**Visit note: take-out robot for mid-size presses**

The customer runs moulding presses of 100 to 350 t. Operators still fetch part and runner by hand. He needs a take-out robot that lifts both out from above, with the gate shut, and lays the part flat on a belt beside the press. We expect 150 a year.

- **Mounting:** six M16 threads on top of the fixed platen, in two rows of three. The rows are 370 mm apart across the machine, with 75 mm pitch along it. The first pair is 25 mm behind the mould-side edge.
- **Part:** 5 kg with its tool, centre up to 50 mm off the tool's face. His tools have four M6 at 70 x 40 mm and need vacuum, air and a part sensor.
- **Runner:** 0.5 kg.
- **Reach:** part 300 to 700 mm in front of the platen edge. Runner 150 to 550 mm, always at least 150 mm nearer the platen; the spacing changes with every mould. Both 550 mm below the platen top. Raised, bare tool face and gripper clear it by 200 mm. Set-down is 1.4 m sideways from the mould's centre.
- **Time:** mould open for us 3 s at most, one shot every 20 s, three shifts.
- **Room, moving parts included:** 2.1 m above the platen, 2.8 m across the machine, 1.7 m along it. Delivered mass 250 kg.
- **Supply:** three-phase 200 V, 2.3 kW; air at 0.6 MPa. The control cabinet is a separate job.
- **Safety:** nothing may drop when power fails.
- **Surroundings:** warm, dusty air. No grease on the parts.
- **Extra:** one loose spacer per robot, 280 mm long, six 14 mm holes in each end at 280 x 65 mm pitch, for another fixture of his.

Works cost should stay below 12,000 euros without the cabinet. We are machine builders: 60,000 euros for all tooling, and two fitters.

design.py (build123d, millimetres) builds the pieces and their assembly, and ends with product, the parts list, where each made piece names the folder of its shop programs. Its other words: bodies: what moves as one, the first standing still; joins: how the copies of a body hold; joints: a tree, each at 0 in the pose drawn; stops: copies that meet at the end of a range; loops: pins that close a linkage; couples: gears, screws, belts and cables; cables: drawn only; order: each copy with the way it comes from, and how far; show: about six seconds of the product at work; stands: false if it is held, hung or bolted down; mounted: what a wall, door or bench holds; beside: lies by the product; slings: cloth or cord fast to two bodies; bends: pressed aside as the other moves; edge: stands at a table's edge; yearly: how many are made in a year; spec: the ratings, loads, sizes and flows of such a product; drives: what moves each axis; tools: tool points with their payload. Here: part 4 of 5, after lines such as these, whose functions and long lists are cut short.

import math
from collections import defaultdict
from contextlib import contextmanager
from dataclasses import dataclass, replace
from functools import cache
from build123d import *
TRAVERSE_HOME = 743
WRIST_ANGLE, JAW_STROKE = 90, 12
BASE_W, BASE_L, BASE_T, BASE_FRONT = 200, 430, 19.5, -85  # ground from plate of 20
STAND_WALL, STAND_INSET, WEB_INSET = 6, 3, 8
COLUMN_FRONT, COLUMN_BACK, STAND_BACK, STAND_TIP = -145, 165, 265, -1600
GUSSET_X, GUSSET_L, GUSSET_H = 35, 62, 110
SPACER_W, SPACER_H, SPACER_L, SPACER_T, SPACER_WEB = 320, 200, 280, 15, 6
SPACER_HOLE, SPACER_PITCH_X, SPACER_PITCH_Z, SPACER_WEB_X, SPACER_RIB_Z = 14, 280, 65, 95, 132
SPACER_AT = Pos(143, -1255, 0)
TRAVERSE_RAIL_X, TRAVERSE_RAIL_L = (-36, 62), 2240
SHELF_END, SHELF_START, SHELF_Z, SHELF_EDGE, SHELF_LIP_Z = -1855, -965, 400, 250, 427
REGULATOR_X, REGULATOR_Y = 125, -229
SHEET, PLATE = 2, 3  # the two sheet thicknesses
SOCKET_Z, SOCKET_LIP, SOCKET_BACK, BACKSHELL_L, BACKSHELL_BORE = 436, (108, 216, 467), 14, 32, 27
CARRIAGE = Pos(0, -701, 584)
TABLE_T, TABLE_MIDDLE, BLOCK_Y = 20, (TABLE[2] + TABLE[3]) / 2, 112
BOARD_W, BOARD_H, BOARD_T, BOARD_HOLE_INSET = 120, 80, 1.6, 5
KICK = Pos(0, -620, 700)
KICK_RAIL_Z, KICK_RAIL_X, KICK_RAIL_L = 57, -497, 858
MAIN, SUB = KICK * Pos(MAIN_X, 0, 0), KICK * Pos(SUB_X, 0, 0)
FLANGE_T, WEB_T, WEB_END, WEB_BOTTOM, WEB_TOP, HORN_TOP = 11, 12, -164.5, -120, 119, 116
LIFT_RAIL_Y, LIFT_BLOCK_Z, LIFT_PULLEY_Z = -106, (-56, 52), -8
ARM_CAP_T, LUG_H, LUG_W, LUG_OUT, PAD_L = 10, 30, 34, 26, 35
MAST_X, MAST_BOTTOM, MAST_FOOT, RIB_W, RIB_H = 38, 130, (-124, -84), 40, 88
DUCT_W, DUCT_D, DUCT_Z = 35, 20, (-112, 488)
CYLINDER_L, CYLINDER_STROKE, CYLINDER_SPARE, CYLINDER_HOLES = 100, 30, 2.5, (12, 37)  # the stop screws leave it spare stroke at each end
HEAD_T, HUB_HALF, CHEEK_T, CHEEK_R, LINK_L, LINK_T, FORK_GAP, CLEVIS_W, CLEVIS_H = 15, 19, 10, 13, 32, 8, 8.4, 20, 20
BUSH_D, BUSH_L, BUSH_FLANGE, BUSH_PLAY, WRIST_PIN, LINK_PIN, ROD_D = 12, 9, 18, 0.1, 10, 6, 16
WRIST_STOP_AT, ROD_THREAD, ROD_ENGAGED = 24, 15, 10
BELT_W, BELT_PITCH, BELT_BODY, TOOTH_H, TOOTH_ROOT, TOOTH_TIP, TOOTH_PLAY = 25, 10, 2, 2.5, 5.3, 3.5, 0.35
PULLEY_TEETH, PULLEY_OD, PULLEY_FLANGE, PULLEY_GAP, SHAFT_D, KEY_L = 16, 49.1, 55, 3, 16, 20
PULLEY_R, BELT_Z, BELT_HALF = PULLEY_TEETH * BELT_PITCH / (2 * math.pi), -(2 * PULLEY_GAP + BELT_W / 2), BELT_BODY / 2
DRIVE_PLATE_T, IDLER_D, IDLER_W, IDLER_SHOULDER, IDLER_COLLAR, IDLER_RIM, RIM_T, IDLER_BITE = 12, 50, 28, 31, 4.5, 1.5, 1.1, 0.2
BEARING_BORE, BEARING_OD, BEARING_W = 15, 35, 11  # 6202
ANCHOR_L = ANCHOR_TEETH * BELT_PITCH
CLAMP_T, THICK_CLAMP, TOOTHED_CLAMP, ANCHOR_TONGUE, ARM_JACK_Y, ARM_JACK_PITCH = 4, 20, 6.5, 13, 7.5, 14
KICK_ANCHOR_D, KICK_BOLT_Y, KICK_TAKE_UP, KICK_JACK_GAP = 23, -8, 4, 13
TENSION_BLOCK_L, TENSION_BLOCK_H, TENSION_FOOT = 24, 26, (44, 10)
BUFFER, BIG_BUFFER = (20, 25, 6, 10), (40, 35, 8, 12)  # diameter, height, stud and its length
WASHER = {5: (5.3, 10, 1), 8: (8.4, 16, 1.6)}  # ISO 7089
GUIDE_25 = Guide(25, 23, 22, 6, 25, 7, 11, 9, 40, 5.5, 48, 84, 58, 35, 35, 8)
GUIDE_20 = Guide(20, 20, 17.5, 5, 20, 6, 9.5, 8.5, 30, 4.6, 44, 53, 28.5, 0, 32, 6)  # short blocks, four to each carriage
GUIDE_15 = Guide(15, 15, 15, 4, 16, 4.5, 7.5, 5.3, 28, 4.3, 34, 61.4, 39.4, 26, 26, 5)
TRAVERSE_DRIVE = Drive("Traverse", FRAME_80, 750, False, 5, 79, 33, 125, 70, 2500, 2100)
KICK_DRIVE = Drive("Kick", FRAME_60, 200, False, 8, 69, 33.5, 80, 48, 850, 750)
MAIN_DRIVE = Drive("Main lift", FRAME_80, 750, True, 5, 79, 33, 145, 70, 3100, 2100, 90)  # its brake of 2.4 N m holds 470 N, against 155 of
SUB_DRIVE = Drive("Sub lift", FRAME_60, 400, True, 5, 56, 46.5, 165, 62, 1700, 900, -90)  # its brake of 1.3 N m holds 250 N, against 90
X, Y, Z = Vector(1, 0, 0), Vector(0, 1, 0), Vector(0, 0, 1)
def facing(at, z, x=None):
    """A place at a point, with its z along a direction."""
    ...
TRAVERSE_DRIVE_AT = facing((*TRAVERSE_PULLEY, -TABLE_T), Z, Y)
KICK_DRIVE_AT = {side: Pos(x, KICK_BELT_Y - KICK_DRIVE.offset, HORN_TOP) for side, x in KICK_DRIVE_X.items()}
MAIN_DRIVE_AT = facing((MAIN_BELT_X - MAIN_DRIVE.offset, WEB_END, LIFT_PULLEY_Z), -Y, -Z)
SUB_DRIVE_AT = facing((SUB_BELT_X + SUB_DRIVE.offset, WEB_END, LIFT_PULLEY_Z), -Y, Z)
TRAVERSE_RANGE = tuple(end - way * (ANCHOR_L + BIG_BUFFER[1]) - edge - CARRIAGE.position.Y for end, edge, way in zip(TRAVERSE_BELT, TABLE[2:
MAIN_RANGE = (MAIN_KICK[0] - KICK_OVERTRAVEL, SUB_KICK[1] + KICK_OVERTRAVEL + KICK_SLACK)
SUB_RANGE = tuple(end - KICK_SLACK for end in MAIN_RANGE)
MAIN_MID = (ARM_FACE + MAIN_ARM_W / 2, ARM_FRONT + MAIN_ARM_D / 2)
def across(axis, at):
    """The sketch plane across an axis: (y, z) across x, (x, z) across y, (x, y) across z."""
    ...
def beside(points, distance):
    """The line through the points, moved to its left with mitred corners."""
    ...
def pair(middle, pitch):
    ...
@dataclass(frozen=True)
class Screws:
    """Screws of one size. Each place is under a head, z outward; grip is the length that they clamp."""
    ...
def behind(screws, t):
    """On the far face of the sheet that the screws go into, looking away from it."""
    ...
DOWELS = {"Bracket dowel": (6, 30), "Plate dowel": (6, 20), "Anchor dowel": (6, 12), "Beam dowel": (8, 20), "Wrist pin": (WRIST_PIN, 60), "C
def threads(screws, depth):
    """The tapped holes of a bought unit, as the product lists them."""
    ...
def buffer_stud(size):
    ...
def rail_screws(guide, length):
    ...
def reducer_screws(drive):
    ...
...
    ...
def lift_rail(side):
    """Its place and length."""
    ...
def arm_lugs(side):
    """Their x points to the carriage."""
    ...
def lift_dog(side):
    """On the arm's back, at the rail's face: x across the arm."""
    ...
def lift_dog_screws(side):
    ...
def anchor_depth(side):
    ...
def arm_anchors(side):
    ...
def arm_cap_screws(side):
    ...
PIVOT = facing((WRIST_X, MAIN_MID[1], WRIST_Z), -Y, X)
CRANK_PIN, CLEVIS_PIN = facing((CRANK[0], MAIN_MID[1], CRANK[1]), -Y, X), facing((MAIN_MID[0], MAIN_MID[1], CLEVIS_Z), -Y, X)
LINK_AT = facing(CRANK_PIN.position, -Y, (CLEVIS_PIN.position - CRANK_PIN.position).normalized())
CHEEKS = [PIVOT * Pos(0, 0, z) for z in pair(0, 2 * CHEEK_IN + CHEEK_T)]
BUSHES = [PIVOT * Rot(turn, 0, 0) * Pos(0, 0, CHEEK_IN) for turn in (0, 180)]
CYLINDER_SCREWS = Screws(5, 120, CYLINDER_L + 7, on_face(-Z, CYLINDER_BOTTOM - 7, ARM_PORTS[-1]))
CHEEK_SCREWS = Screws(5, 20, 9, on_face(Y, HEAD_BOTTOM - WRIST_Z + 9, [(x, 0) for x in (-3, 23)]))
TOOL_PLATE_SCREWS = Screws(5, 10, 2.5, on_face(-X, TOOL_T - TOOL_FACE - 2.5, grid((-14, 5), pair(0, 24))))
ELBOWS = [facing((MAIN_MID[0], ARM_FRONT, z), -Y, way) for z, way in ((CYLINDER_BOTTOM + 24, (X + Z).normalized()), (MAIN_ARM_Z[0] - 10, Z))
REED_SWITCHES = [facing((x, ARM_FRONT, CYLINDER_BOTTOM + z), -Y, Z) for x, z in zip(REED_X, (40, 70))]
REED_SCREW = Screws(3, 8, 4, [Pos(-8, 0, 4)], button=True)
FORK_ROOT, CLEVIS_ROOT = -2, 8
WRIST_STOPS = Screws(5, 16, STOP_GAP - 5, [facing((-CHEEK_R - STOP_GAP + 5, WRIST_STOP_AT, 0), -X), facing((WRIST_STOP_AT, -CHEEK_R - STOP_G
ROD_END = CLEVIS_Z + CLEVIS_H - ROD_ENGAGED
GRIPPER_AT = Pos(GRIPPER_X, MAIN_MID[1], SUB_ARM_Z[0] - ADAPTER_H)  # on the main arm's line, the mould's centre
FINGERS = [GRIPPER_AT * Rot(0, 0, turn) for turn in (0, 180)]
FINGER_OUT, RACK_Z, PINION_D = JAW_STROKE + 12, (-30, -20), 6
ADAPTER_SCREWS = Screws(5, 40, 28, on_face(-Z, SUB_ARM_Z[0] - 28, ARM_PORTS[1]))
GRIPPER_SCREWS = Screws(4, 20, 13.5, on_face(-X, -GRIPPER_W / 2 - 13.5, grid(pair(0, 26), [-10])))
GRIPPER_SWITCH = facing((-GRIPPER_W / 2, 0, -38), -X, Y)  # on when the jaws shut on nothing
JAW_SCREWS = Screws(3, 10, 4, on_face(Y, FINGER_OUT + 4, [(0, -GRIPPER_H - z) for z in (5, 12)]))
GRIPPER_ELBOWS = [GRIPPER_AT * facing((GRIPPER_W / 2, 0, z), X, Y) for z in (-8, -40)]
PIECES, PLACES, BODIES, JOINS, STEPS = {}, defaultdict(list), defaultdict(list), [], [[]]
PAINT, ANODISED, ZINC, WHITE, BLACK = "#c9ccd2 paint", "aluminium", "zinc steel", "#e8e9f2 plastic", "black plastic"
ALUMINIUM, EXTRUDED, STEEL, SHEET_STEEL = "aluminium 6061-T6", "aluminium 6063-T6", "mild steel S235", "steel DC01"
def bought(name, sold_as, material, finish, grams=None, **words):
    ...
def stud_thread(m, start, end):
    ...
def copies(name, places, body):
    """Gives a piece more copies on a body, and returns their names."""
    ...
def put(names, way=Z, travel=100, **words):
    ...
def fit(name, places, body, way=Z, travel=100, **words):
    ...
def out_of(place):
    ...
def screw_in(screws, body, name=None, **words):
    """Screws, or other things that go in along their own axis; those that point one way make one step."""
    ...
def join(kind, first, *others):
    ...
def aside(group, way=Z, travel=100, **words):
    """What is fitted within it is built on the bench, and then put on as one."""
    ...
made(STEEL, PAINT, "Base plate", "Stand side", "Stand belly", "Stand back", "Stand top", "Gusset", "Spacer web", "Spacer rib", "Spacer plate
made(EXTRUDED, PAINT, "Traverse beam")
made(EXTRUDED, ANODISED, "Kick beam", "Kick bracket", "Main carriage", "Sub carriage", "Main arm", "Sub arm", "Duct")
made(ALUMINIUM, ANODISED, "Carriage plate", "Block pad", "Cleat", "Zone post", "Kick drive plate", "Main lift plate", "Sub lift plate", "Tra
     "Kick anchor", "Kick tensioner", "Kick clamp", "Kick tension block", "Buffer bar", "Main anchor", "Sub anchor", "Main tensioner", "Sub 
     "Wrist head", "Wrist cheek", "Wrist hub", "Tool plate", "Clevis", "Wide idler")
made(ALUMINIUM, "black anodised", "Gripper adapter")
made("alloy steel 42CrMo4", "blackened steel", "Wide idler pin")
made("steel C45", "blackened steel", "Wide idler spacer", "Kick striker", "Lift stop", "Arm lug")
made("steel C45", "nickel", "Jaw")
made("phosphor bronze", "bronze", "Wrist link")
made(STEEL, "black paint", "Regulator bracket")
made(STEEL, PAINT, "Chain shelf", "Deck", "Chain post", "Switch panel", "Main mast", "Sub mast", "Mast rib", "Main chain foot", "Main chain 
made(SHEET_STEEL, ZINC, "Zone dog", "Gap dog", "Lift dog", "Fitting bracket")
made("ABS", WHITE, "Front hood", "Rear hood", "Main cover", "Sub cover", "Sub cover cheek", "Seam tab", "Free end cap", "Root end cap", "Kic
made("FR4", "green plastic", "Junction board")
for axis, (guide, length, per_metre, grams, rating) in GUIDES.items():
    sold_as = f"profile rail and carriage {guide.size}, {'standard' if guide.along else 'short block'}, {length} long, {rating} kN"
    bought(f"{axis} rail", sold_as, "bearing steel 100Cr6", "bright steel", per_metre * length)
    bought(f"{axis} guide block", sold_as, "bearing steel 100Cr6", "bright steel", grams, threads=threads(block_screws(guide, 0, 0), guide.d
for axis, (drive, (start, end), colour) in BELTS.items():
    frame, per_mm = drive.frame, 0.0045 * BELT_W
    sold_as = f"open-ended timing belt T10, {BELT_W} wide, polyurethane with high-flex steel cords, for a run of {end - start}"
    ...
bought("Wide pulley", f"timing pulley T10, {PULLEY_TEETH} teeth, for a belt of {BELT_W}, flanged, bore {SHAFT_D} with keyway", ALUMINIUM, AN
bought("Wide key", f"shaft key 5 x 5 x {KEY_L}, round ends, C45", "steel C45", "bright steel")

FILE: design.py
CHAINS = {"Traverse chain": (TRAVERSE_CHAIN, 1.5, 75), "Main kick chain": (MAIN_KICK_CHAIN, 0.9, 75), "Sub kick chain": (SUB_KICK_CHAIN, 0.9, 60),  # kg a metre, least radius
          "Main lift chain": (MAIN_LIFT_CHAIN, 0.55, 35), "Sub lift chain": (SUB_LIFT_CHAIN, 0.3, 48)}
for name, (chain, per_metre, radius) in CHAINS.items():
    length = Wire(rounded_path([((u, v), r) for u, v, r in chain.path])).length
    bought(name, f"energy chain {chain.width} x {chain.height}, pitch {chain.pitch}, radius {radius}, {round(length / chain.pitch)} links, end brackets with strain-relief combs", "PA6", BLACK, per_metre * length,
           flexible=True)  # its links are stiff and hinged to each other

POSTS = {"Post 36": (4, 36), "Post 25": (5, 25), "Post 40": (4, 40), "Post 60": (5, 60), "Post 105": (5, 105), "Post 140": (5, 140), "Board post": (3, BOARD_POST_L)}
for name, (m, length) in POSTS.items():
    bought(name, f"male-female hexagon standoff M{m} x {length} + 6, steel", STEEL, ZINC, threads=stud_thread(m, (0, 0, 0), (0, 0, -6)) + threads(Screws(m, 0, 0, [Pos(0, 0, length)]), 8))
for name, (d, length) in DOWELS.items():
    bought(name, f"hardened dowel pin {d} m6 x {length}, steel, ISO 8734", "bearing steel 100Cr6", "bright steel")
PIECES.update({"Bearing inner ring": {"bought": "BEARING 6202"}, "Bearing outer ring": {"bought": "BEARING 6202"}})
bought("Pin washer", "large or penny washer ISO7093 M8, 24 x 2, zinc steel", STEEL, ZINC)
bought("Toothed washer", "toothed lock washer DIN 6798 A 5.3, 10 x 0.6", "spring steel", ZINC)  # drawn pressed flat
bought("Pulley washer", "shaft end washer 6.4 x 22 x 2, zinc steel", STEEL, ZINC)
bought("Circlip", "shaft circlip DIN 471 15 x 1, groove 14.3 x 1.1", "spring steel", "blackened steel", 0.7)
bought("Slot nut", "slot nut M5 for a slot of 6", STEEL, ZINC, threads=threads(Screws(5, 0, 0, [Pos()]), 4))
for name, (d, h, m, length), joules, grams in (("Big buffer", BIG_BUFFER, 130, 70), ("Buffer", BUFFER, 20, 15)):
    bought(name, f"urethane buffer {d} x {h}, 90 Shore A, {joules} J, on a steel disc with a stud M{m} x {length}", "TPU", "black rubber", grams, threads=stud_thread(m, (0, 0, 0), (0, 0, -length)))
bought("Lift pad", f"urethane stop pad {LUG_W} x {LUG_OUT - 1} x {PAD_L}, 90 Shore A, 120 J, on a steel plate with two M4", "TPU", "black rubber", 60, threads=threads(LIFT_PAD_SCREWS, 6))
bought("Edge strip", "self-adhesive rubber strip 12 x 2", "rubber EPDM", "black rubber")
bought("Proximity switch", "inductive proximity switch 24 V, flat, 40 x 12 x 8, top-sensing, range 5, with lead", "PBT-GF30", BLACK, 12)
bought("Reed switch", "cylinder reed switch 24 V with lead", "PBT-GF30", BLACK, 4)
for (which, socket), sold_as, grams in zip(SOCKETS.items(), ("MIL-DTL-5015 flange socket 32-7, keyed, 7 contacts of size 12 (23 A) and 28 of size 16 (13 A), 500 V", "bayonet flange socket, shell 22, keyed, 55 contacts, 7.5 A"), (160, 70)):
    thread = {"d": socket.back, "pitch": socket.pitch, "from": [0, 0, -PLATE - 2], "to": [0, 0, -SOCKET_BACK]}
    bought(f"{which} socket", sold_as, "aluminium A380", "dark grey paint", grams, threads=[{"male": True, **thread}])
    bought(f"{which} backshell", f"closed backshell with multi-cable gland and strain relief, for the {which.lower()} socket", "aluminium A380", "dark grey paint", threads=[{"male": False, **thread}])
bought("Part socket", "sensor lead receptacle, A-coded, 3 pins, thread M8 x 0.5, 60 V, 3 A", "brass C360", "nickel", 6, threads=[{"male": True, "d": 8, "pitch": 0.5, "from": [0, 0, 0], "to": [0, 0, -9]}])
bought("Socket nut", "panel nut M8 x 0.5", "brass C360", "nickel", threads=[{"male": False, "d": 8, "pitch": 0.5, "from": [0, 0, 0], "to": [0, 0, 3]}])
bought("Earth lug", "crimp lug for an earth lead of 2.5 mm2, eye 5.3", "copper", "tin")
PIECES.update({"Clinch nut M4": {"bought": "CLINCH M4"}, "Clinch nut M5": {"bought": "CLINCH M5"}, "Union nut": {"bought": "ISO4035 M8x0.75"}, **{f"Washer M{m}": {"bought": f"ISO7089 M{m}"} for m in WASHER}})
NUTS = {"Jack nut": (5, 8, 2.5), "Big jack nut": (8, 13, 6.8), "Rod nut": (8, 13, 4)}  # thread, flats and height
PIECES.update({name: {"bought": f"{'ISO4035' if height == m / 2 else 'ISO4032'} M{m}"} for name, (m, _, height) in NUTS.items()})
REGULATOR = "air filter-regulator G3/8, 0.05 to 0.85 MPa, with gauge and inlet cock"
bought("Filter regulator", REGULATOR, "aluminium A380", "black paint", 300, threads=[{"male": True, "d": 36, "pitch": 1.5, "from": [0, 0, 0], "to": [0, 0, 14]}])
bought("Regulator body", REGULATOR, "aluminium A380", "#b9b9b0 paint", 420)
bought("Regulator nut", "panel nut M36 x 1.5", "PA6-GF30", BLACK, 15, threads=[{"male": False, "d": 36, "pitch": 1.5, "from": [0, 0, PLATE], "to": [0, 0, PLATE + 8]}])
bought("Gauge regulator", "miniature air regulator with gauge and back-flow valve, 0 to 1 MPa", "aluminium A380", "chrome", 130, threads=threads(GAUGE_SCREWS, 8))
bought("Pressure switch", "digital pressure switch 24 V, 30 x 30", "PBT-GF30", "#4a4d50 plastic", 45, threads=threads(SWITCH_SCREWS, 8))
bought("Valve manifold", "manifold of three 5/2 and two 3/2 detented double-solenoid valves 24 V 1 W, with exhaust silencer", "aluminium A380", ANODISED, 1000)
bought("Ejector", "vacuum ejector with filter and silencer, 63 NL/min, vacuum port for a tube of 8", "PBT-GF30", BLACK, 110)
bought("Fitting", "miniature one-touch air fitting M5, hexagon 8, for a tube of 4", "brass C360", BLACK, 3, threads=stud_thread(5, (0, 0, 0), (0, 0, -4)))
bought("Vacuum fitting", "one-touch air fitting M8, hexagon 14, for a tube of 8", "brass C360", BLACK, 14, threads=stud_thread(8, (0, 0, 0), (0, 0, -7)))
bought("Elbow", "one-touch air elbow M5 with flow control, for a tube of 4", "brass C360", BLACK, 5, threads=stud_thread(5, (0, 0, 0), (0, 0, -4)))
bought("Union", "miniature self-sealing bulkhead air union M8 x 0.75, for a tube of 4", "brass C360", BLACK, 8, threads=[{"male": True, "d": 8, "pitch": 0.75, "from": [0, 0, 0], "to": [0, 0, -11]}])
SLEEVES = {"Box sleeve": (LEAD_BUSH_D, 6.5, BOX_FLOOR), "Plate sleeve": (6.6, 4, TABLE_T), "Web sleeve": (LEAD_HOLE_D, 14, WEB_T)}
for name, (hole, bore, length) in SLEEVES.items():
    bought(name, f"rubber cable grommet sleeve, bore {bore}, {length} long, for a hole of {hole}", "rubber EPDM", "black rubber")
bought("Hose clip", "nylon hose saddle for four tubes of 4 and a lead, for a screw M4", "PA6", BLACK)
bought("Bush", f"flanged bush {WRIST_PIN} x {BUSH_D} x {BUSH_L}, flange {BUSH_FLANGE}, steel-backed bronze with PTFE", "phosphor bronze", "bronze")
CYLINDER = f"flat air cylinder, double acting, oval piston equal to bore 40, stroke {CYLINDER_STROKE + 2 * CYLINDER_SPARE:.0f}"
bought("Wrist cylinder", CYLINDER, EXTRUDED, ANODISED, 620, threads=threads(FITTING.at(*ELBOWS), 6) + threads(REED_SCREW.at(*REED_SWITCHES), 5))
bought("Wrist rod", CYLINDER, "stainless steel 304", "chrome", 170, threads=stud_thread(8, (*MAIN_MID, ROD_END + ROD_THREAD), (*MAIN_MID, ROD_END)))
GRIPPER = f"parallel finger air cylinder, its two pistons coupled by a rack and pinion, stroke {JAW_STROKE} at each finger, 65 N"
bought("Gripper body", GRIPPER, EXTRUDED, "black anodised", 160, threads=threads(GRIPPER_SCREWS, 10) + threads(REED_SCREW.at(GRIPPER_SWITCH), 5) + threads(FITTING.at(*GRIPPER_ELBOWS).seen_from(GRIPPER_AT), 6))
bought("Gripper finger", GRIPPER, "stainless steel 420", "bright steel", 45, threads=threads(JAW_SCREWS, 8))
bought("Gripper pinion", GRIPPER, "stainless steel 420", "bright steel")
PIECES["Wrist cheek"]["threads"] = threads(CHEEK_SCREWS, 13) + threads(WRIST_STOPS, 14)
PIECES["Clevis"]["threads"] = threads(Screws(8, 0, 0, [facing((0, CLEVIS_H, 0), Y)]), CLEVIS_H - CLEVIS_ROOT)

JOINTS, COUPLES, STOPS, DRIVES, BENDS = [], [], [], [], []


def joint(name, kind, on, moves, at, axis, **words):
    JOINTS.append({"name": name, "type": kind, "on": on, "moves": moves, "at": list(at), "axis": list(axis), **words})


def fit_drive(drive, at, body, slide, belt):
    """Reducer, pulley and idlers on their plate; returns the pulley, for the belt's loop."""
    up = out_of(at)
    with_output = copies(f"{drive.name} reducer output", [at], f"{slide} pulley")
    with_input = copies(f"{drive.name} reducer input", [at], f"{slide} rotor")
    put(copies(f"{drive.name} reducer", [at], body) + with_output + with_input, up, 80)
    screw_in(reducer_screws(drive).at(at), body)
    fit("Wide key", [at], f"{slide} pulley", Plane(at).x_dir, 30)
    pulley = fit("Wide pulley", [at], f"{slide} pulley", -up, 50)
    fit("Pulley washer", [at * Pos(0, 0, -PULLEY_GAP - BELT_W - 2)], f"{slide} pulley", -up, 20)
    screw_in(PULLEY_SCREW.at(at), f"{slide} pulley")
    joint(f"{slide} pulley", "hinge", body, f"{slide} pulley", at.position, up)
    joint(f"{slide} rotor", "hinge", body, f"{slide} rotor", at.position, up)
    COUPLES.append({"follows": f"{slide} rotor", "drive": f"{slide} pulley", "ratio": drive.ratio, "between": with_input + with_output, "unit": True})
    for k, (x, y) in enumerate(drive.idlers, 1):
        pin, roller = at * Pos(x, y, 0), f"{slide} idler {k}"
        low = pin * Pos(0, 0, -IDLER_COLLAR - IDLER_W)
        with aside(roller, -up, 50):
            idler = fit("Wide idler", [low], roller)
            for z, way in ((0, -up), (IDLER_W - BEARING_W, up)):
                outer = copies("Bearing outer ring", [low * Pos(0, 0, z)], roller)
                put(outer + copies("Bearing inner ring", [low * Pos(0, 0, z)], body), way, 20)
                join("press", *idler, *outer)
                if not z:
                    fit("Wide idler spacer", [low * Pos(0, 0, BEARING_W)], body, up, 40)
            fit("Wide idler pin", [pin], body, up, 60)
            fit("Circlip", [low * Pos(0, 0, -1)], body, in_place="opened")
        joint(roller, "hinge", body, roller, pin.position, up)
        COUPLES.append({"follows": roller, "drive": slide, "between": [*idler, belt], "friction": True})
    fit("Pin washer", [at * Pos(x, y, DRIVE_PLATE_T) for x, y in drive.idlers], body, up, 20)
    screw_in(idler_screws(drive).at(at), body)
    return pulley[0]


def fit_motor(drive, at, body, slide, rpm):
    unit = put(copies(f"{drive.name} motor", [at * Rot(0, 0, drive.turn)], body) + copies(f"{drive.name} rotor", [at], f"{slide} rotor"), out_of(at), 60)
    screw_in(motor_screws(drive).at(at), body)
    DRIVES.append({"joint": slide, "by": unit, "rated": drive.newtons, "peak": drive.peak, "speed": drive.speed(rpm), "brake": drive.brake})


def thread_loop(drive, at, body, slide, pulley):
    loop = fit(f"{drive.name} belt loop", [at * Pos(0, 0, BELT_Z)], body, in_place="threaded")
    COUPLES.append({"follows": f"{slide} pulley", "drive": slide, "ratio": 360 / (PULLEY_TEETH * BELT_PITCH), "between": [pulley, *loop], "friction": True})
    BENDS.append([*loop, pulley])


def fit_posts(name, places, body):
    screw_in(stud().at(*places), body, name)


def clinch(sheet, at, body, t, sets):
    for screws in sets:
        places = behind(screws.at(at), t)
        join("press", *sheet, *fit(f"Clinch nut M{screws.m}", places, body, out_of(places[0]), 5))


def fit_bracket(name, at, body, way, travel, *sets):
    """A bracket of plate, with its nuts pressed in on the bench."""
    with aside(name.lower(), way, travel):
        clinch(fit(name, [at], body), at, body, PLATE, sets)


def fit_sleeves(name, holder, places, body):
    join("press", holder, *fit(name, places, body, out_of(places[0]), 30))


def fit_earth(place, body):
    """On a spot that is masked from the paint."""
    fit("Earth lug", [place], body, Z, 20)
    fit("Toothed washer", [place * Pos(0, 0, 1)], body, Z, 20)
    screw_in(EARTH_SCREW.at(place), body)


def fit_dowels(dowels, holder, body):
    pins = fit(dowels.name, [p * Pos(0, 0, -dowels.deep) for p in dowels.places], body, out_of(dowels.places[0]), 30)
    join("press", holder, *pins)
    return pins


def fit_jack(jack, wall, body, way, nut="Jack nut"):
    """Its nut is run up against the wall that it passes, once the belt is taut."""
    fit(nut, [p * Pos(0, 0, -wall - NUTS[nut][2]) for p in jack.places], body, way, 40)
    screw_in(jack, body)


def fit_on_washers(screws, body):
    fit(f"Washer M{screws.m}", washer_places(screws), body, Z, 60)
    screw_in(screws, body)


def fit_switch(place, body):
    fit("Proximity switch", [place], body, out_of(place), 20)
    screw_in(sensor_screws().at(place), body)


def fit_belt(axis, anchor, body, **words):
    return fit(f"{axis} belt", [anchor * Pos(-ANCHOR_L / 2, 0, 0)], body, **words)


def fit_clamps(name, belt, anchors, body, way, **words):
    join("clamp", *belt, *fit(name, anchors, body, way, 70))
    screw_in(CLAMP_SCREWS.at(*anchors), body, **words)


def stop(slide, ends, strikers, buffers):
    STOPS.extend({"joint": slide, "at": at, "between": [striker, buffer]} for at, striker, buffer in zip(ends, strikers, buffers))


# The stand is welded; beam, rails and shelf go on it
FRAME, CARRIAGE_BODY = "frame", "carriage"
base = fit("Base plate", [Pos()], FRAME)
webs = fit("Stand belly", [Pos()], FRAME, Z, 400) + fit("Stand back", [Pos()], FRAME, Z, 400)
sides = fit("Stand side", [Pos(STAND_INNER, 0, 0)], FRAME, X) + fit("Stand side", [Pos(-STAND_INNER - STAND_WALL, 0, 0)], FRAME, -X)
gussets = fit("Gusset", [Pos(x - STAND_WALL / 2, COLUMN_FRONT + WEB_INSET, BASE_T) for x in pair(0, 2 * GUSSET_X)], FRAME, -Y)
join("weld", *base, *webs, *sides, *gussets)
stand_top = fit("Stand top", [Pos()], FRAME)
join("weld", *stand_top, *webs, *sides)
join("weld", webs[0], *sides, *gussets)
join("weld", webs[1], *sides)
fit_dowels(BEAM_DOWELS, *stand_top, FRAME)
traverse_beam = fit("Traverse beam", [Pos()], FRAME)
screw_in(BEAM_BOLTS, FRAME)
DOG_SCREWS_AT = Pos(0, CARRIAGE.position.Y + TRAVERSE_HOME + ZONE_SWITCH.position.Y, 0)
for screws in (SHELF_SCREWS, REGULATOR_SCREWS, DOG_SCREWS.at(DOG_SCREWS_AT))[::-1]:
    fit("Slot nut", [p * Pos(0, 0, -screws.grip) for p in screws.places], FRAME, -Y, 2500)
fit("Traverse rail", TRAVERSE_RAILS, FRAME)
screw_in(rail_screws(GUIDE_25, TRAVERSE_RAIL_L).at(*TRAVERSE_RAILS), FRAME)
fit("Traverse guide block", [CARRIAGE * p for p in TRAVERSE_BLOCKS], CARRIAGE_BODY, Y, 1300)
fit_bracket("Chain shelf", Pos(), FRAME, X, 100, *SHELF_NUTS)
screw_in(SHELF_SCREWS, FRAME)
fit_earth(SHELF_EARTH, FRAME)
for name, at, screws in (("Regulator bracket", Pos(), REGULATOR_SCREWS), ("Zone dog", DOG_SCREWS_AT, DOG_SCREWS)):
    fit(name, [at], FRAME, X)
    screw_in(screws.at(at), FRAME)
for which, socket in SOCKETS.items():
    fit(f"{which} socket", [socket.place], FRAME, Y, 40)
    screw_in(socket.screws.at(socket.place), FRAME)
    fit(f"{which} backshell", [socket.place], FRAME, -Y, 30)
REGULATOR_AT = Pos(REGULATOR_X, REGULATOR_Y, SHELF_Z - PLATE)
put(copies("Filter regulator", [REGULATOR_AT], FRAME) + copies("Regulator body", [REGULATOR_AT], FRAME), -Z, 90)
fit("Regulator nut", [REGULATOR_AT], FRAME)

# Traverse carriage
with aside("traverse drive", Z, 150):
    plate = fit("Carriage plate", [CARRIAGE], CARRIAGE_BODY)
    fit_dowels(FOOT_DOWELS.at(CARRIAGE), *plate, CARRIAGE_BODY)
    saddles = []
    for at in SADDLES:
        pins = fit_dowels(SADDLE_DOWELS.at(CARRIAGE * at), *plate, CARRIAGE_BODY)
        saddles += fit("Block pad", [CARRIAGE * at], CARRIAGE_BODY, -Z, 40)
        join("press", saddles[-1], pins[0])
    traverse_pulley = fit_drive(TRAVERSE_DRIVE, CARRIAGE * TRAVERSE_DRIVE_AT, CARRIAGE_BODY, "traverse", "Traverse belt-1")
    with aside("zone switch", -Z, 60):
        fit("Zone post", [CARRIAGE], CARRIAGE_BODY)
        fit_switch(CARRIAGE * ZONE_SWITCH, CARRIAGE_BODY)
    screw_in(ZONE_POST_SCREWS.at(CARRIAGE), CARRIAGE_BODY)
    fit_sleeves("Plate sleeve", *plate, [CARRIAGE * ZONE_LEAD], CARRIAGE_BODY)
screw_in(PAD_SCREWS.at(*TRAVERSE_BLOCKS).at(CARRIAGE), CARRIAGE_BODY)
thread_loop(TRAVERSE_DRIVE, CARRIAGE * TRAVERSE_DRIVE_AT, CARRIAGE_BODY, "traverse", traverse_pulley)
free_end, root_end = TRAVERSE_ANCHORS
fit_dowels(TRAVERSE_ANCHOR_DOWEL.at(root_end), *traverse_beam, FRAME)
fit("Traverse anchor", [root_end], FRAME)
screw_in(TRAVERSE_ANCHOR_SCREWS.at(root_end), FRAME)
fit("Traverse tensioner", [free_end], FRAME)
fit_on_washers(TRAVERSE_TENSIONER_SCREWS.at(free_end), FRAME)
fit("Tension block", [free_end], FRAME)
screw_in(TENSION_BLOCK_SCREWS.at(free_end), FRAME)
belt = fit_belt("Traverse", free_end, FRAME, in_place="threaded")
fit_clamps("Traverse clamp", belt, TRAVERSE_ANCHORS, FRAME, Z, path=[[THICK_CLAMP + 8.5, 0, 0], [0, 0, 70]])  # the lower screws go down beside the rail
fit_jack(TRAVERSE_JACK_SCREW.at(free_end), TENSION_BLOCK_L, FRAME, Z, "Big jack nut")
traverse_buffers = screw_in(buffer_stud(BIG_BUFFER).at(free_end * TRAVERSE_BUFFERS[1], root_end * TRAVERSE_BUFFERS[-1]), FRAME, "Big buffer")
joint("traverse", "slide", FRAME, CARRIAGE_BODY, CARRIAGE.position, Y, range=list(TRAVERSE_RANGE))
stop("traverse", TRAVERSE_RANGE, saddles, traverse_buffers)
for (way, at), name in zip(CAPS.items(), ("Free end cap", "Root end cap")):
    fit_posts("Post 36", [at * p for p in cap_posts(way)], FRAME)
    fit(name, [at], FRAME, Y * way)
    screw_in(cap_screws(way).at(at), FRAME)
    screw_in(cap_top_screws(way).at(at), FRAME)

# Kick beam
fit("Cleat", [CARRIAGE * p for p in CLEATS], CARRIAGE_BODY)
screw_in(CLEAT_SCREWS.at(*CLEATS).at(CARRIAGE), CARRIAGE_BODY)
fit("Kick bracket", [CARRIAGE], CARRIAGE_BODY)
screw_in(FOOT_NEAR_SCREWS.at(CARRIAGE), CARRIAGE_BODY)
screw_in(FOOT_FAR_SCREWS.at(CARRIAGE), CARRIAGE_BODY)
KICKS = {-1: ("main", MAIN, MAIN_RANGE, MAIN_DRIVE, MAIN_DRIVE_AT), 1: ("sub", SUB, SUB_RANGE, SUB_DRIVE, SUB_DRIVE_AT)}
with aside("kick beam", Y, 100):
    beam = fit("Kick beam", [KICK], CARRIAGE_BODY)
    fit("Kick rail", [KICK * p for p in KICK_RAILS], CARRIAGE_BODY, -Y)
    screw_in(rail_screws(GUIDE_20, KICK_RAIL_L).at(*KICK_RAILS).at(KICK), CARRIAGE_BODY)
    kick_strikers = fit("Kick striker", [KICK * p for p in KICK_STRIKERS], CARRIAGE_BODY, -Y, 30)
    screw_in(KICK_STRIKER_SCREW.at(*KICK_STRIKERS).at(KICK), CARRIAGE_BODY)
    screw_in(BAND_SCREWS.at(KICK), CARRIAGE_BODY)
    join("glue", *beam, *fit("Edge strip", [KICK], CARRIAGE_BODY, -Y))
    fit_posts("Post 36", [KICK * p for p in CHAIN_POSTS], CARRIAGE_BODY)
    for side in (1, -1):
        fit("Kick guide block", [KICKS[side][1] * p for p in kick_blocks(side)], f"{KICKS[side][0]} carriage", -X, 800)
screw_in(ROOT_SCREWS.at(KICK), CARRIAGE_BODY)
fit_motor(TRAVERSE_DRIVE, CARRIAGE * TRAVERSE_DRIVE_AT, CARRIAGE_BODY, "traverse", 2437.5)  # held to 1.3 m/s for its buffers' sake

# Kick carriages, each with its two drives
lift_pulleys, stop_blocks, bars, kick_buffers = {}, {}, {}, {}
for side in (1, -1):
    which, at, ends = KICKS[side][:3]
    body = f"{which} carriage"
    with aside(body, path=[[side * BUFFER[1], 0, 0], [0, -150, 0]]):
        carriage = fit(f"{which.title()} carriage", [at], body)
        fit_sleeves("Web sleeve", *carriage, [at * p for p in lead_hole(side)], body)
        for dowels in (KICK_PLATE_DOWELS.at(KICK_DRIVE_AT[side]), LIFT_PLATE_DOWELS[side]):
            fit_dowels(dowels.at(at), *carriage, body)
        bars[side] = fit("Buffer bar", [at * buffer_bar(side)], body, Y, 40)
        screw_in(BAR_SCREWS.at(at * buffer_bar(side)), body)
        kick_buffers[side] = screw_in(buffer_stud(BUFFER).at(*BAR_ENDS[side > 0:]).at(at * buffer_bar(side)), body, "Buffer")
        fit_switch(at * raised_switch(side), body)
        if side < 0:
            fit_switch(at * GAP_SWITCH, body)
        else:
            fit_posts("Board post", [at * p for p in GAP_DOG_POSTS], body)
            fit("Gap dog", [at], body, Y, 30)
            screw_in(GAP_DOG_SCREWS.at(at), body)
    screw_in(KICK_BLOCK_SCREWS.at(*kick_blocks(side)).at(at), body)
    joint(f"{which} kick", "slide", CARRIAGE_BODY, body, at.position, X, range=list(ends), after={"sub kick": SUB_RANGE[1]} if side < 0 else {"main kick": MAIN_RANGE[0]})
stop("main kick", MAIN_RANGE, kick_buffers[-1], [kick_strikers[0], *bars[1]])
stop("sub kick", SUB_RANGE, bars[1] + kick_buffers[1], [kick_buffers[-1][1], kick_strikers[1]])
for side, (which, at, ends, lift, lift_at) in KICKS.items():
    body, title, slide, kick_at = f"{which} carriage", which.title(), f"{which} kick", at * KICK_DRIVE_AT[side]
    fit(f"{title} lift guide block", [at * on_arm_face(side, z) for z in LIFT_BLOCK_Z], body, X * -side, 40)
    screw_in(LIFT_BLOCK_SCREWS.at(*[at * on_arm_face(side, z) for z in LIFT_BLOCK_Z]), body)
    stop_blocks[side] = fit("Lift stop", [at * p for p in lift_stops(side)], body, X * -side, 40)
    screw_in(LIFT_STOP_SCREWS.at(*lift_stops(side)).at(at), body)
    with aside(f"{slide} drive", Z, 100):
        fit("Kick drive plate", [kick_at], body)
        pulley = fit_drive(KICK_DRIVE, kick_at, body, slide, "Kick belt-1")
    screw_in(KICK_PLATE_SCREWS.at(kick_at), body)
    with aside(f"{which} mast", X * side, 60):
        mast = fit(f"{title} mast", [at], body)
        join("weld", *mast, *fit("Mast rib", [at * facing((side * MAST_X, RIB_Y, WEB_TOP + PLATE), Z, X * -side)], body, X * -side, 60))
        clinch(mast, at, body, PLATE, mast_nuts(side))
    screw_in(MAST_SCREWS.at(at), body)
    fit_motor(KICK_DRIVE, kick_at, body, slide, 2100)  # held to 0.7 m/s for its buffers' sake
    thread_loop(KICK_DRIVE, kick_at, body, slide, pulley)
    with aside(f"{which} lift drive", -Y, 100):
        fit(f"{title} lift plate", [at], body)
        lift_pulleys[side] = fit_drive(lift, at * lift_at, body, f"{which} lift", f"{title} lift belt-1")
    screw_in((MAIN_PLATE_SCREWS if side < 0 else SUB_PLATE_SCREWS).at(at), body)
    fit_motor(lift, at * lift_at, body, f"{which} lift", 5000)
fit_posts("Post 40", [SUB * p for p in CHEEK_POSTS], "sub carriage")
fit("Sub cover cheek", [SUB], "sub carriage", -X, 20)
screw_in(COVER_CHEEK_SCREWS.at(SUB), "sub carriage")
fit_bracket("Main chain foot", MAIN, "main carriage", -Y, 100, MAIN_LIFT_CHAIN_SCREWS[0])

screw_in(MAIN_BRACKET_SCREWS.at(MAIN), "main carriage")
tip_end, root_end = (KICK * p for p in KICK_ANCHORS)
fit_dowels(KICK_ANCHOR_DOWEL.at(tip_end), *beam, CARRIAGE_BODY)
jaws = fit("Kick anchor", [tip_end], CARRIAGE_BODY)
screw_in(KICK_ANCHOR_SCREWS.at(tip_end), CARRIAGE_BODY)
jaws += fit("Kick tensioner", [root_end], CARRIAGE_BODY)
fit_on_washers(KICK_ANCHOR_SCREWS.at(root_end), CARRIAGE_BODY)
fit("Kick tension block", [root_end], CARRIAGE_BODY)
screw_in(KICK_TENSION_SCREWS.at(root_end), CARRIAGE_BODY)
join("clamp", *fit_belt("Kick", tip_end, CARRIAGE_BODY, in_place="threaded"), *jaws)
fit("Kick clamp", [tip_end, root_end], CARRIAGE_BODY, Z, 70)
screw_in(KICK_CLAMP_SCREWS.at(tip_end, root_end), CARRIAGE_BODY)
fit_jack(KICK_JACK_SCREW.at(root_end), KICK_JACK_GAP, CARRIAGE_BODY, Z)
fit("Kick cap", [KICK], CARRIAGE_BODY, -X, 150)
screw_in(KICK_CAP_SCREWS.at(KICK), CARRIAGE_BODY)


def fit_wrist():
    arm, stop_screws = "main arm", []
    with aside("wrist", -Z, 100):
        hub = fit("Wrist hub", [MAIN * PIVOT], "wrist")
        tool_plate = fit("Tool plate", [MAIN * PIVOT], "wrist", -X)
        screw_in(TOOL_PLATE_SCREWS.at(MAIN * PIVOT), "wrist")
        fit("Wrist link", [MAIN * LINK_AT], "wrist link", X, 40)
        for name, at, body in (("Crank pin", CRANK_PIN, "wrist"), ("Wrist pin", PIVOT, "wrist")):
            join("press", *hub, *fit(name, [MAIN * at * Pos(0, 0, -DOWELS[name][1] / 2)], body, -Y, 70))
        for cheek_at, bush_at in zip(CHEEKS[::-1], BUSHES):
            with aside(f"wrist cheek {len(PLACES['Bush']) + 1}", out_of(bush_at), 30):
                join("press", *fit("Wrist cheek", [MAIN * cheek_at], arm), *fit("Bush", [MAIN * bush_at], arm, -out_of(bush_at), 20))
                stops = WRIST_STOPS.at(MAIN * cheek_at)
                for place in stops.places:
                    fit("Jack nut", [place * Pos(0, 0, -stops.grip)], arm, out_of(place), 20)
                stop_screws += screw_in(stops, arm)
        fit("Wrist head", [MAIN], arm)
        screw_in(CHEEK_SCREWS.at(*CHEEKS).at(MAIN), arm)
        with aside("wrist cylinder", Z, 100):
            unit = put(copies("Wrist cylinder", [MAIN], arm) + copies("Wrist rod", [MAIN], "wrist rod"))
            fit("Rod nut", [MAIN * Pos(*MAIN_MID, ROD_END + ROD_ENGAGED)], "wrist rod", -Z, 30)
            clevis = fit("Clevis", [MAIN * CLEVIS_PIN], "wrist rod", -Z, 30)
            screw_in(FITTING.at(*ELBOWS).at(MAIN), arm, "Elbow")
            fit("Reed switch", [MAIN * p for p in REED_SWITCHES], arm, -Y, 20)
            screw_in(REED_SCREW.at(*REED_SWITCHES).at(MAIN), arm)
        join("press", *clevis, *fit("Clevis pin", [MAIN * CLEVIS_PIN * Pos(0, 0, -CLEVIS_W / 2)], "wrist rod", -Y, 60))
    screw_in(CYLINDER_SCREWS.at(MAIN), arm)
    joint("wrist", "hinge", arm, "wrist", (MAIN * PIVOT).position, -Y, range=[0, WRIST_ANGLE])
    joint("wrist rod", "slide", arm, "wrist rod", (MAIN * CLEVIS_PIN).position, Z, range=[0, CYLINDER_STROKE])
    joint("wrist link", "hinge", "wrist rod", "wrist link", (MAIN * CLEVIS_PIN).position, -Y)
    for name, end in (("wrist", WRIST_ANGLE), ("wrist rod", CYLINDER_STROKE)):
        stop(name, (0, end), tool_plate * 2, stop_screws)
    DRIVES.append({"joint": "wrist", "by": unit, "rated": 9.5, "peak": 9.5, "speed": 180})  # 630 N at 0.6 MPa on 15 mm


def fit_gripper():
    arm, jaws = "sub arm", ("jaw", "second jaw")
    with aside("gripper", X, 60):
        case = copies("Gripper body", [SUB * GRIPPER_AT], arm)
        fingers = [copies("Gripper finger", [SUB * at], jaw)[0] for at, jaw in zip(FINGERS, jaws)]
        pinion = copies("Gripper pinion", [SUB * GRIPPER_AT], "gripper pinion")
        put(case + fingers + pinion)
        for at, jaw in zip(FINGERS, jaws):
            fit("Jaw", [SUB * at], jaw, Plane(at).y_dir, 30)
            screw_in(JAW_SCREWS.at(SUB * at), jaw)
            joint(jaw, "slide", arm, jaw, (SUB * at).position, -Plane(at).y_dir, range=[0, JAW_STROKE])
        screw_in(FITTING.at(*GRIPPER_ELBOWS).at(SUB), arm, "Elbow")
        fit("Reed switch", [SUB * GRIPPER_AT * GRIPPER_SWITCH], arm, -X, 20)
        screw_in(REED_SCREW.at(SUB * GRIPPER_AT * GRIPPER_SWITCH), arm)
    screw_in(GRIPPER_SCREWS.at(SUB * GRIPPER_AT), arm)
    for jaw, finger in zip(jaws, fingers):
        stop(jaw, (0, JAW_STROKE), [finger] * 2, case * 2)
    joint("gripper pinion", "hinge", arm, "gripper pinion", (SUB * GRIPPER_AT).position, -Z)
    per_degree = math.radians(PINION_D / 2)
    COUPLES.append({"follows": "gripper pinion", "drive": jaws[0], "ratio": 1 / per_degree, "between": [*pinion, fingers[0]], "unit": True})
    COUPLES.append({"follows": jaws[1], "drive": "gripper pinion", "ratio": per_degree, "between": [fingers[1], *pinion], "unit": True})
    DRIVES.append({"joint": "jaw", "by": [*case, fingers[0]], "rated": 65, "peak": 65, "speed": 70})


# The arms are slid up into their blocks from below
for side, (which, at, ends, lift, lift_at) in KICKS.items():
    body, title, slide, out = f"{which} arm", which.title(), f"{which} lift", X * side
    (rail_at, rail_l), pads, anchors, depth = lift_rail(side), [], [at * p for p in arm_anchors(side)], anchor_depth(side)

    def fit_lug(place):
        with aside(f"{which} lug {len(pads) + 1}", out, 40):
            fit("Arm lug", [place], body)
            pads.extend(fit("Lift pad", [place], body, Plane(place).x_dir, 20))
            screw_in(LIFT_PAD_SCREWS.at(place), body)
        screw_in(LUG_SCREWS.at(place), body)

    with aside(body, -Z, 1400):
        arm_tube = fit(f"{title} arm", [at], body)
        fit(f"{title} lift rail", [at * rail_at], body, out)
        screw_in(rail_screws(GUIDE_15, rail_l).at(at * rail_at), body)
        fit_lug(at * arm_lugs(side)[0])
        fit_dowels(arm_anchor_dowel(depth).at(anchors[0]), *arm_tube, body)
        fit(f"{title} anchor", [anchors[0]], body, out, 40)
        screw_in(arm_anchor_screws(depth).at(anchors[0]), body)
        belt = fit_belt(f"{title} lift", anchors[0], body, way=out)
        fit_clamps("Lift clamp", belt, anchors[:1], body, out)
        fit("Lift dog", [at * lift_dog(side)], body, Y, 30)
        screw_in(lift_dog_screws(side).at(at * lift_dog(side)), body)
        fit_bracket(f"{title} chain hanger", at, body, Y * side, 60, (MAIN_LIFT_CHAIN_SCREWS if side < 0 else SUB_LIFT_CHAIN_SCREWS)[1])
        screw_in((MAIN_HANGER_SCREWS if side < 0 else SUB_HANGER_SCREWS).at(at), body)
        if side < 0:
            fit("Duct", [at], body, -Y, 60)
            screw_in(DUCT_SCREWS.at(at), body)
            with aside("hose box", -Y, 60):
                fit_sleeves("Box sleeve", *fit("Hose box", [at], body), [at * LEAD_BUSH], body)
                fit("Part socket", [at * PART_SOCKET], body, -X, 20)
                fit("Socket nut", [at * PART_SOCKET * Pos(0, 0, -BOX_WALL) * Rot(180, 0, 0)], body, path=[[10, 0, 0], [0, 40, 0]])
                for k, name in reversed(list(enumerate(("Vacuum fitting", "Fitting", "Fitting", "Fitting")))):
                    fit(name, [at * BOX_FITTINGS[k]], body, -Z, 30)
                    fit(name, [at * BOX_INLETS[k]], body, path=[[0, 0, 8 if k == 0 else 5], [0, 40, 0]])
            screw_in(BOX_SCREWS.at(at), body)
            fit_wrist()
        else:
            fit("Gripper adapter", [at], body, -Z)
            screw_in(ADAPTER_SCREWS.at(at), body)
            with aside("spare outlets", X, 60):
                fit("Fitting bracket", [at], body)
                fit("Union", [at * p for p in FOOT_FITTINGS], body, Z, 30)
                fit("Union nut", [at * p * Pos(0, 0, -PLATE) * Rot(180, 0, 0) for p in FOOT_FITTINGS], body, -Z, 30)
            screw_in(FOOT_BRACKET_SCREWS.at(at), body)
            fit("Hose clip", [at * p for p in CLIPS], body, Y, 30)
            screw_in(CLIP_SCREW.at(*CLIPS).at(at), body)
            fit_gripper()
    fit_lug(at * arm_lugs(side)[1])
    with aside(f"{which} tensioner", -Y, 110):
        fit(f"{title} arm cap", [at], body)
        fit(f"{title} tensioner", [anchors[1]], body, -Z, 40)
        fit_jack(ARM_JACKS.at(anchors[1]), ARM_CAP_T, body, out)
    screw_in(arm_cap_screws(side).at(at), body)
    loop = fit(f"{lift.name} belt loop", [at * lift_at * Pos(0, 0, BELT_Z)], f"{which} carriage", in_place="threaded")
    COUPLES.append({"follows": f"{slide} pulley", "drive": f"{slide} idler 1", "between": [lift_pulleys[side], BODIES[f"{slide} idler 1"][0]], "belt": loop[0], "crossed": True})
    fit_clamps("Lift clamp", belt, anchors[1:], body, out)
    joint(slide, "slide", f"{which} carriage", body, (at * on_arm_face(side, 0)).position, -Z, range=list(lift_range(side)))
    stop(slide, lift_range(side), pads, stop_blocks[side])

# Valves, gauges and board
with aside("air deck", Z, 300):
    deck = fit("Deck", [CARRIAGE], CARRIAGE_BODY)
    join("weld", *deck, *fit("Switch panel", [CARRIAGE], CARRIAGE_BODY, -Y, 40))
    clinch(deck, CARRIAGE, CARRIAGE_BODY, SHEET, DECK_NUTS)
    fit_earth(CARRIAGE * DECK_EARTH, CARRIAGE_BODY)
    fit("Pressure switch", [CARRIAGE * p for p in SWITCHES], CARRIAGE_BODY, BEVEL_OUT, 30)
    screw_in(SWITCH_SCREWS.at(*SWITCHES).at(CARRIAGE), CARRIAGE_BODY)
    fit("Gauge regulator", [CARRIAGE * p for p in GAUGES], CARRIAGE_BODY, path=[[-GAUGE_SLIDE, 0, 0], [0, 0, -120]])
    screw_in(GAUGE_SCREWS.at(*GAUGES).at(CARRIAGE), CARRIAGE_BODY)
    for name, at, screws in (("Valve manifold", MANIFOLD_AT, MANIFOLD_SCREWS), ("Ejector", EJECTOR_AT, EJECTOR_SCREWS)):
        fit(name, [CARRIAGE * at], CARRIAGE_BODY)
        screw_in(screws.at(CARRIAGE * at), CARRIAGE_BODY)
    fit_bracket("Chain post", CARRIAGE, CARRIAGE_BODY, -X, 150, *CHAIN_POST_NUTS)
    screw_in(POST_SCREWS.at(CARRIAGE), CARRIAGE_BODY)
    fit_posts("Board post", [CARRIAGE * p for p in BOARD_POSTS], CARRIAGE_BODY)
    fit("Junction board", [CARRIAGE * BOARD_AT], CARRIAGE_BODY, X, 30)
    screw_in(BOARD_SCREWS.at(CARRIAGE * BOARD_AT), CARRIAGE_BODY)
screw_in(DECK_SCREWS.at(CARRIAGE), CARRIAGE_BODY)

SLINGS = []
for name, at, screws, ends in (("Traverse chain", Pos(), TRAVERSE_CHAIN_SCREWS, (FRAME, CARRIAGE_BODY)), ("Main kick chain", KICK, MAIN_KICK_CHAIN_SCREWS, (CARRIAGE_BODY, "main carriage")),
                               ("Sub kick chain", KICK, SUB_KICK_CHAIN_SCREWS, (CARRIAGE_BODY, "sub carriage")), ("Main lift chain", MAIN, MAIN_LIFT_CHAIN_SCREWS, ("main carriage", "main arm")),
                               ("Sub lift chain", SUB, SUB_LIFT_CHAIN_SCREWS, ("sub carriage", "sub arm"))):
    SLINGS.append([*fit(name, [at], ends[0], in_place="threaded"), *ends])
    for end, body in zip(screws, ends):
        screw_in(end.at(at), body)

# Covers
for side, names in ((-1, ("Post 140", "Post 105")), (1, ("Post 60", "Post 25"))):
    which, at = KICKS[side][:2]
    body = f"{which} carriage"
    fit_posts(names[0], [at * p for p in web_post(side)], body)
    fit_posts(names[1], [at * p for p in mast_posts(side)], body)
    fit(f"{which.title()} cover", [at], body, X * side, 120)
    screw_in(cover_screws(side).at(at), body)
fit("Front hood", [CARRIAGE], CARRIAGE_BODY, Z, 450)
screw_in(HOOD_FRONT_SCREWS.at(*CLEATS).at(CARRIAGE), CARRIAGE_BODY)
with aside("rear hood", X, 250):
    hood = fit("Rear hood", [CARRIAGE], CARRIAGE_BODY)
    for tab in SEAM_TABS:
        join("glue", *hood, *fit("Seam tab", [CARRIAGE * tab], CARRIAGE_BODY, out_of(tab), 20))
screw_in(HOOD_BACK_SCREWS.at(CARRIAGE), CARRIAGE_BODY)

# The loose spacer lies under the beam
with aside("spacer", X, 400):
    plates = fit("Spacer plate", [SPACER_AT], FRAME)
    webs = fit("Spacer web", [SPACER_AT * Pos(x, 0, 0) for x in pair(0, 2 * SPACER_WEB_X)], FRAME, Y, 40)
    ribs = [fit("Spacer rib", [SPACER_AT * Pos(0, SPACER_L / 2, SPACER_RIB_Z) * Rot(0, 0, turn) * Pos(SPACER_WEB_X + SPACER_WEB / 2, 0, 0)], FRAME, Y, 300)[0] for turn in (180, 0)]
    plates += fit("Spacer plate", [SPACER_AT * Pos(0, SPACER_L - SPACER_T, 0)], FRAME, Y, 40)
for plate, web, rib in zip(plates, webs, ribs):
    join("weld", plate, *webs, *ribs)
    join("weld", web, rib)
SPACER = plates + webs + ribs

# ---------------------------------------------------------------- cables and hoses
# The floor cabinet, which is left out, holds the main fuses, the five amplifiers, the contactors that both stop buttons drop, and the 24 V supply.
# Servo power, three-phase 200 V, 2.3 kW in all: from the power socket, one cable of 8 (three phases and earth of 0.75 mm2, and a brake pair) to each motor;
#   rated 4.5 A and 13 A peak to the 750 W motors, 2.8 and 8.5 A to the 400 W one, 1.6 and 5 A to those of 200 W. Both lift brakes, 24 V 0.4 A, fall when a stop button is pressed.
# Earth: two leads of 2.5 mm2 from the power socket, each to a lug of its own: on the shelf for the frame, and on the deck for the carriage. The kick carriages have it through their motors.
# The power socket's 35 contacts take these 26 cores, one each: the two earth leads and the five motor earths in size 12, the 15 phases and both brake pairs in size 16.
# Encoders, 5 V 0.2 A each from their amplifiers: from the signal socket, one screened cable of 6 to each motor.
# Control, 24 V 1 A: from the signal socket, one cable of 8 with 24 cores to the junction board. Through its fuse it feeds ten valve coils (42 mA each), the zone, gap and two arm-raised switches,
#   the reed switches of wrist and gripper, the socket for the tool's part sensor and four pressure switches, each on its own input of the cabinet.
#   The cabinet slows the kicks to a crawl toward each other while the gap switch is on, and lets the mould close only with both arms raised and part and runner confirmed.
#   It holds the traverse to 1.3 m/s and the kicks to 0.7, and also works out the kicks' gap from their encoders, to have them at a crawl before the gap switch's last 60 mm, which are too short to stop in from full speed.
# Air, 0.6 MPa: filter-regulator, a hose of 10 to the manifold, and tubes of 4 from its valves to ejector, tool chuck, the sub arm's spare outlets, gripper and wrist.
#   Each valve has two coils, and stays as it is if the 24 V fail. Its working line passes a regulator with its gauge; the pressure switches watch gripper, chuck, vacuum and supply.
# Vacuum: a tube of 8, bore 6, from the ejector to the hose box. With the cups open it passes 53 NL/min at -13 kPa, well short of the switch's -50.
CABLES = []
POWER, SIGNAL, THIN, HOSE, VACUUM, EARTH = 8, 6, 3, 4, 8, 4
TUBE, GREEN_YELLOW = "#c8b838 plastic", "#7fae2e plastic"
VALVES = {"ejector": -2, "chuck": -1, "sub spare": 0, "gripper": 1, "wrist": 2}  # their places on the manifold; the regulators stand in the same order


def on(body, datum, *points):
    return [(body, (datum * Pos(p)).position, 0) for p in points]


def cable(d, corners, finish="black rubber"):
    """Through corners (body, point, radius), which are rounded to three diameters at least."""
    points = [p for _, p, _ in corners]
    ways = [(b - a).normalized() for a, b in zip(points, points[1:])]
    through = []
    for (body, point, radius), into, out in zip(corners, [ways[0], *ways], [*ways, ways[-1]]):
        tangent = max(radius, 3.1 * d) * (out - into).length / (out + into).length
        for at, way in [(point - into * tangent, into), (point + out * tangent, out)] if tangent > 0.3 else [(point, out)]:
            through.append([body, [round(v, 1) for v in at], [round(v, 3) for v in way]])
    CABLES.append({"d": d, "finish": finish, "through": through})


def in_chain(chain, datum, bodies, aside, left, moving=1):
    """Along a chain, off its middle; its last corners go with the moving link."""
    plane, path = across(chain.axis, chain.lane + aside), beside(chain.path, left)
    return [(bodies[k >= len(path) - moving], (datum * Pos(plane.from_local_coords(p))).position, r and r + left * (-1 if chain is SUB_LIFT_CHAIN else 1)) for k, (p, (_, _, r)) in enumerate(zip(path, chain.path))]


def motor_plug(drive, at, k, way):
    """Where a lead leaves its plug, along the motor's axis."""
    x, y, z = motor_plugs(drive)[k]
    return tuple((at * Rot(0, 0, drive.turn) * Pos(x, y, z + 10 * way)).position)


def trunk(start, column, row):
    """From the shelf through the traverse chain, and a little way into the hood."""
    run = in_chain(TRAVERSE_CHAIN, Pos(), (FRAME, CARRIAGE_BODY), 11 * column - 27.5, -7 * row, 2)
    x, y, z = run[0][1]
    return start + on(FRAME, Pos(), (x, y + 18, z)) + run, tuple(run[-1][1] - CARRIAGE.position)


def from_socket(which, pin):
    """Six leads leave its backshell in a ring, and one in the middle."""
    spot = list(SOCKETS.values())[which].place.position + (X * 9 * (pin < 6)).rotate(Axis.Y, 60 * pin)
    return on(FRAME, Pos(spot), (0, -SOCKET_BACK, 0), (0, -SOCKET_BACK - BACKSHELL_L - 16, 0))


def from_board(name, *points):
    u, v = BOARD_PLUGS[name]
    x, y, z = (BOARD_AT * Pos(u, v, BOARD_T + 7)).position
    return on(CARRIAGE_BODY, CARRIAGE, (x, y, z), *[(px, y if py is None else py, z if pz is None else pz) for px, py, pz in points])


def kick_run(side, aside, up):
    """Through a kick chain: the corners, their start seen from the traverse carriage, and their end seen from the kick carriage."""
    which, datum = KICKS[side][:2]
    run = in_chain(MAIN_KICK_CHAIN if side < 0 else SUB_KICK_CHAIN, KICK, (CARRIAGE_BODY, f"{which} carriage"), aside, -up)
    return run, tuple(run[0][1] - CARRIAGE.position), tuple(run[-1][1] - datum.position)


def lift_run(side, aside, left):
    which, datum = KICKS[side][:2]
    run = in_chain(MAIN_LIFT_CHAIN if side < 0 else SUB_LIFT_CHAIN, datum, (f"{which} carriage", f"{which} arm"), aside, left)
    return run, tuple(run[0][1] - datum.position), tuple(run[-1][1] - datum.position)


def in_hood(*points):
    return on(CARRIAGE_BODY, CARRIAGE, *points)


def on_carriage(side, *points):
    return on(f"{KICKS[side][0]} carriage", KICKS[side][1], *points)


def on_arm(side, *points):
    return on(f"{KICKS[side][0]} arm", KICKS[side][1], *points)


for k, d in enumerate((POWER, SIGNAL)):  # each motor's two cables
    row = 2 * k - 1
    way, (x, y, z) = trunk(from_socket(k, 0), 0, row)
    px, py, pz = motor_plug(TRAVERSE_DRIVE, TRAVERSE_DRIVE_AT, k, 1)
    cable(d, way + in_hood((x, py, z), (px, py, z), (px, py, pz)))
    for side, lift_at, column in ((-1, MAIN_DRIVE_AT, 1), (1, SUB_DRIVE_AT, 3)):
        for lifts in (0, 1):
            way, (x, y, z) = trunk(from_socket(k, column + lifts), column + lifts, row)
            run, (_, ky, kz), (_, ey, ez) = kick_run(side, 9 * lifts - 9, 11 - 8 * k) if side < 0 else kick_run(side, (9 - 2 * k) * lifts + 17 * k - 18.5, 0)
            way += in_hood((x, -80, z), (x, 40, kz), (x, ky, kz)) + run
            px, py, pz = motor_plug(KICKS[side][3], lift_at, k, -1) if lifts else motor_plug(KICK_DRIVE, KICK_DRIVE_AT[side], k, 1)
            if side < 0:
                way += on_carriage(side, (px + 11, ey, ez), (px + 11, -45, ez), (px, -125, pz + 9), (px, -190, pz + 9), (px, -225, pz), (px, py, pz)) if lifts else on_carriage(side, (px, ey, ez), (px, py, ez), (px, py, pz))
            elif lifts:  # under the lift chain's fixed end, out of its loop's way
                lane, down, low = 61, -20 - 22 * k, 128 + 12 * k
                way += on_carriage(side, (lane, ey, ez), (lane, down, ez), (lane, down, low), (lane, -100 - 12 * k, low), (px, -185, pz + 8), (px, -220, pz), (px, py, pz))
            else:
                turn, top = 5 + 10 * k, ez + 52 + 10 * k
                way += on_carriage(side, (turn, ey, ez), (turn, ey, top), (px, py, top), (px, py, pz))
            cable(d, way)
way, (x, y, z) = trunk(from_socket(1, 5), 5, 1)
cable(POWER, way + from_board("trunk", (x, None, None), (x, None, z))[::-1])
cable(EARTH, from_socket(0, 5) + on(FRAME, SHELF_EARTH, (50, 0, 3), (18, 0, 3)), GREEN_YELLOW)
way, (x, y, z) = trunk(from_socket(0, 6), 0.5, 0)
cable(EARTH, way + in_hood((x, -10, z)) + on(CARRIAGE_BODY, CARRIAGE * DECK_EARTH, (62, 0, 3), (18, 0, 3)), GREEN_YELLOW)
sag = [(body, point, 250) for body, point, _ in on(FRAME, REGULATOR_AT, (0, -100, -42), (30, -270, -80), (98.5, -520, 14))]
way, (x, y, z) = trunk(on(FRAME, REGULATOR_AT, (0, -48, -42)) + sag, 5, -1)
inlet = (MANIFOLD_AT * Pos(*MANIFOLD_INLET, 36)).position
cable(10, way + in_hood((x + 14, -85, z), (inlet.X + 14, inlet.Y, z), (inlet.X, inlet.Y, inlet.Z + 60), tuple(inlet)))
cable(SIGNAL, from_board("valves", (264, None, None), (264, MANIFOLD_AT.position.Y - 2 * VALVE_PITCH - 7.5, None)))
GAUGE_OF = dict(zip(VALVES, GAUGES))
TAPS = [on(CARRIAGE_BODY, CARRIAGE * GAUGE_OF["gripper"] * Pos(GAUGE_TAP), (-8, 0, 0), (-38, 0, 0)), on(CARRIAGE_BODY, CARRIAGE * GAUGE_OF["chuck"] * Pos(GAUGE_TAP), (-8, 0, 0), (-30, 0, 0)),
        on(CARRIAGE_BODY, CARRIAGE * EJECTOR_AT * Pos(EJECTOR_TAP), (0, -8, 0), (0, -30, 0)), on(CARRIAGE_BODY, CARRIAGE * MANIFOLD_AT * Pos(MANIFOLD_TAP), (0, 0, 32), (0, 0, 62), (23, -22, 62), (23, -70, 62))]
for k, (switch, tap) in enumerate(zip(SWITCHES, TAPS)):  # each pressure switch's lead and tube
    x, y, z = (switch * Pos(-3, 0, -19 - 3 * k)).position
    cable(THIN, from_board("pressure", (195, None, None), (225, y, z + 26), (x, y, z + 26), (x, y, z)) + on(CARRIAGE_BODY, CARRIAGE * switch, (-3, 0, -8)))
    cable(HOSE, tap + on(CARRIAGE_BODY, CARRIAGE * switch, (2.6, 0, -40), (2.6, 0, -8)), TUBE)
x, y, z = (ZONE_SWITCH * Pos(40, 0, 4)).position
cable(THIN, from_board("zone", (185, None, None), (185, -70, 200), (135, y, 200), (135, y, 75), (x, y, 40), (x, y, z)))


def sensor_lead(name, side, aside, up, *points):
    """From the board to a kick carriage; None stands for the chain end's own y or z."""
    run, (_, ky, kz), (_, ey, ez) = kick_run(side, aside, up)
    lane = 184 + up / 2
    return from_board(name, (lane, None, None), (lane, None, 185), (lane, 70, 185), (lane, 100, kz), (lane, ky, kz)) + run + on_carriage(side, *[(x, ey if y is None else y, ez if z is None else z) for x, y, z in points])


def valve_port(valve, port):
    return (MANIFOLD_AT * Pos(VALVE_PORTS[port], VALVE_PITCH * VALVES[valve], 56)).position


def gauge_port(valve, port):
    return (GAUGE_OF[valve] * Pos(*GAUGE_PORTS[port], 14)).position


def ejector_port(port):
    return (EJECTOR_AT * Pos(EJECTOR_PORTS[port], 0, 60)).position


def valve_tube(port, side, aside, up, *points, rise=35):
    """From a port on the deck to a kick carriage."""
    run, (_, ky, kz), (_, ey, ez) = kick_run(side, aside, up)
    x, y, z = port
    lane = min(x, 270 + y / 8)
    return in_hood((x, y, z), (x, y, 150), (lane, ky, kz - rise), (lane, ky, kz)) + run + on_carriage(side, *[(x, ey if y is None else y, ez if z is None else z) for x, y, z in points])


hole_y, hole_z = LEAD_HOLE
for side, name in ((-1, "main raised"), (1, "sub raised")):
    x, y, z = (raised_switch(side) * Pos(40, 0, 4)).position
    lane = -54 if side < 0 else 59
    down = [(lane, None, None), (lane, -47, None), (lane, -47, hole_z), (34 * side, hole_y, hole_z)]
    cable(THIN, sensor_lead(name, side, 9 if side < 0 else 13, 11 if side < 0 else 9, *down, (x, hole_y, hole_z), (x, y, z + 12), (x, y, z)))
x, y, z = (GAP_SWITCH * Pos(40, 0, 4)).position

cable(THIN, sensor_lead("gap", -1, 9, 6, (-48, None, None), (-48, -52, None), (-48, -52, z), (-48, y, z), (x, y, z)))


def to_duct(lane, aside, top, end):
    """From the main kick chain's end down a lane, through the main lift chain and the duct, from top to end in x and y."""
    run, (sx, sy, _), (ex, ey, ez) = lift_run(-1, aside, 0)
    before = [(lane, None, None), (lane, -30, None), (lane, -112, 110), (lane, sy, 58), (sx, sy, 58)]
    return before, run + on_arm(-1, (ex, ey, ez - 10), (*top, DUCT_Z[1] + 8), (*top, DUCT_Z[0] + 80), (*end, DUCT_Z[0] + 40))


bush_x, bush_y, _ = LEAD_BUSH.position
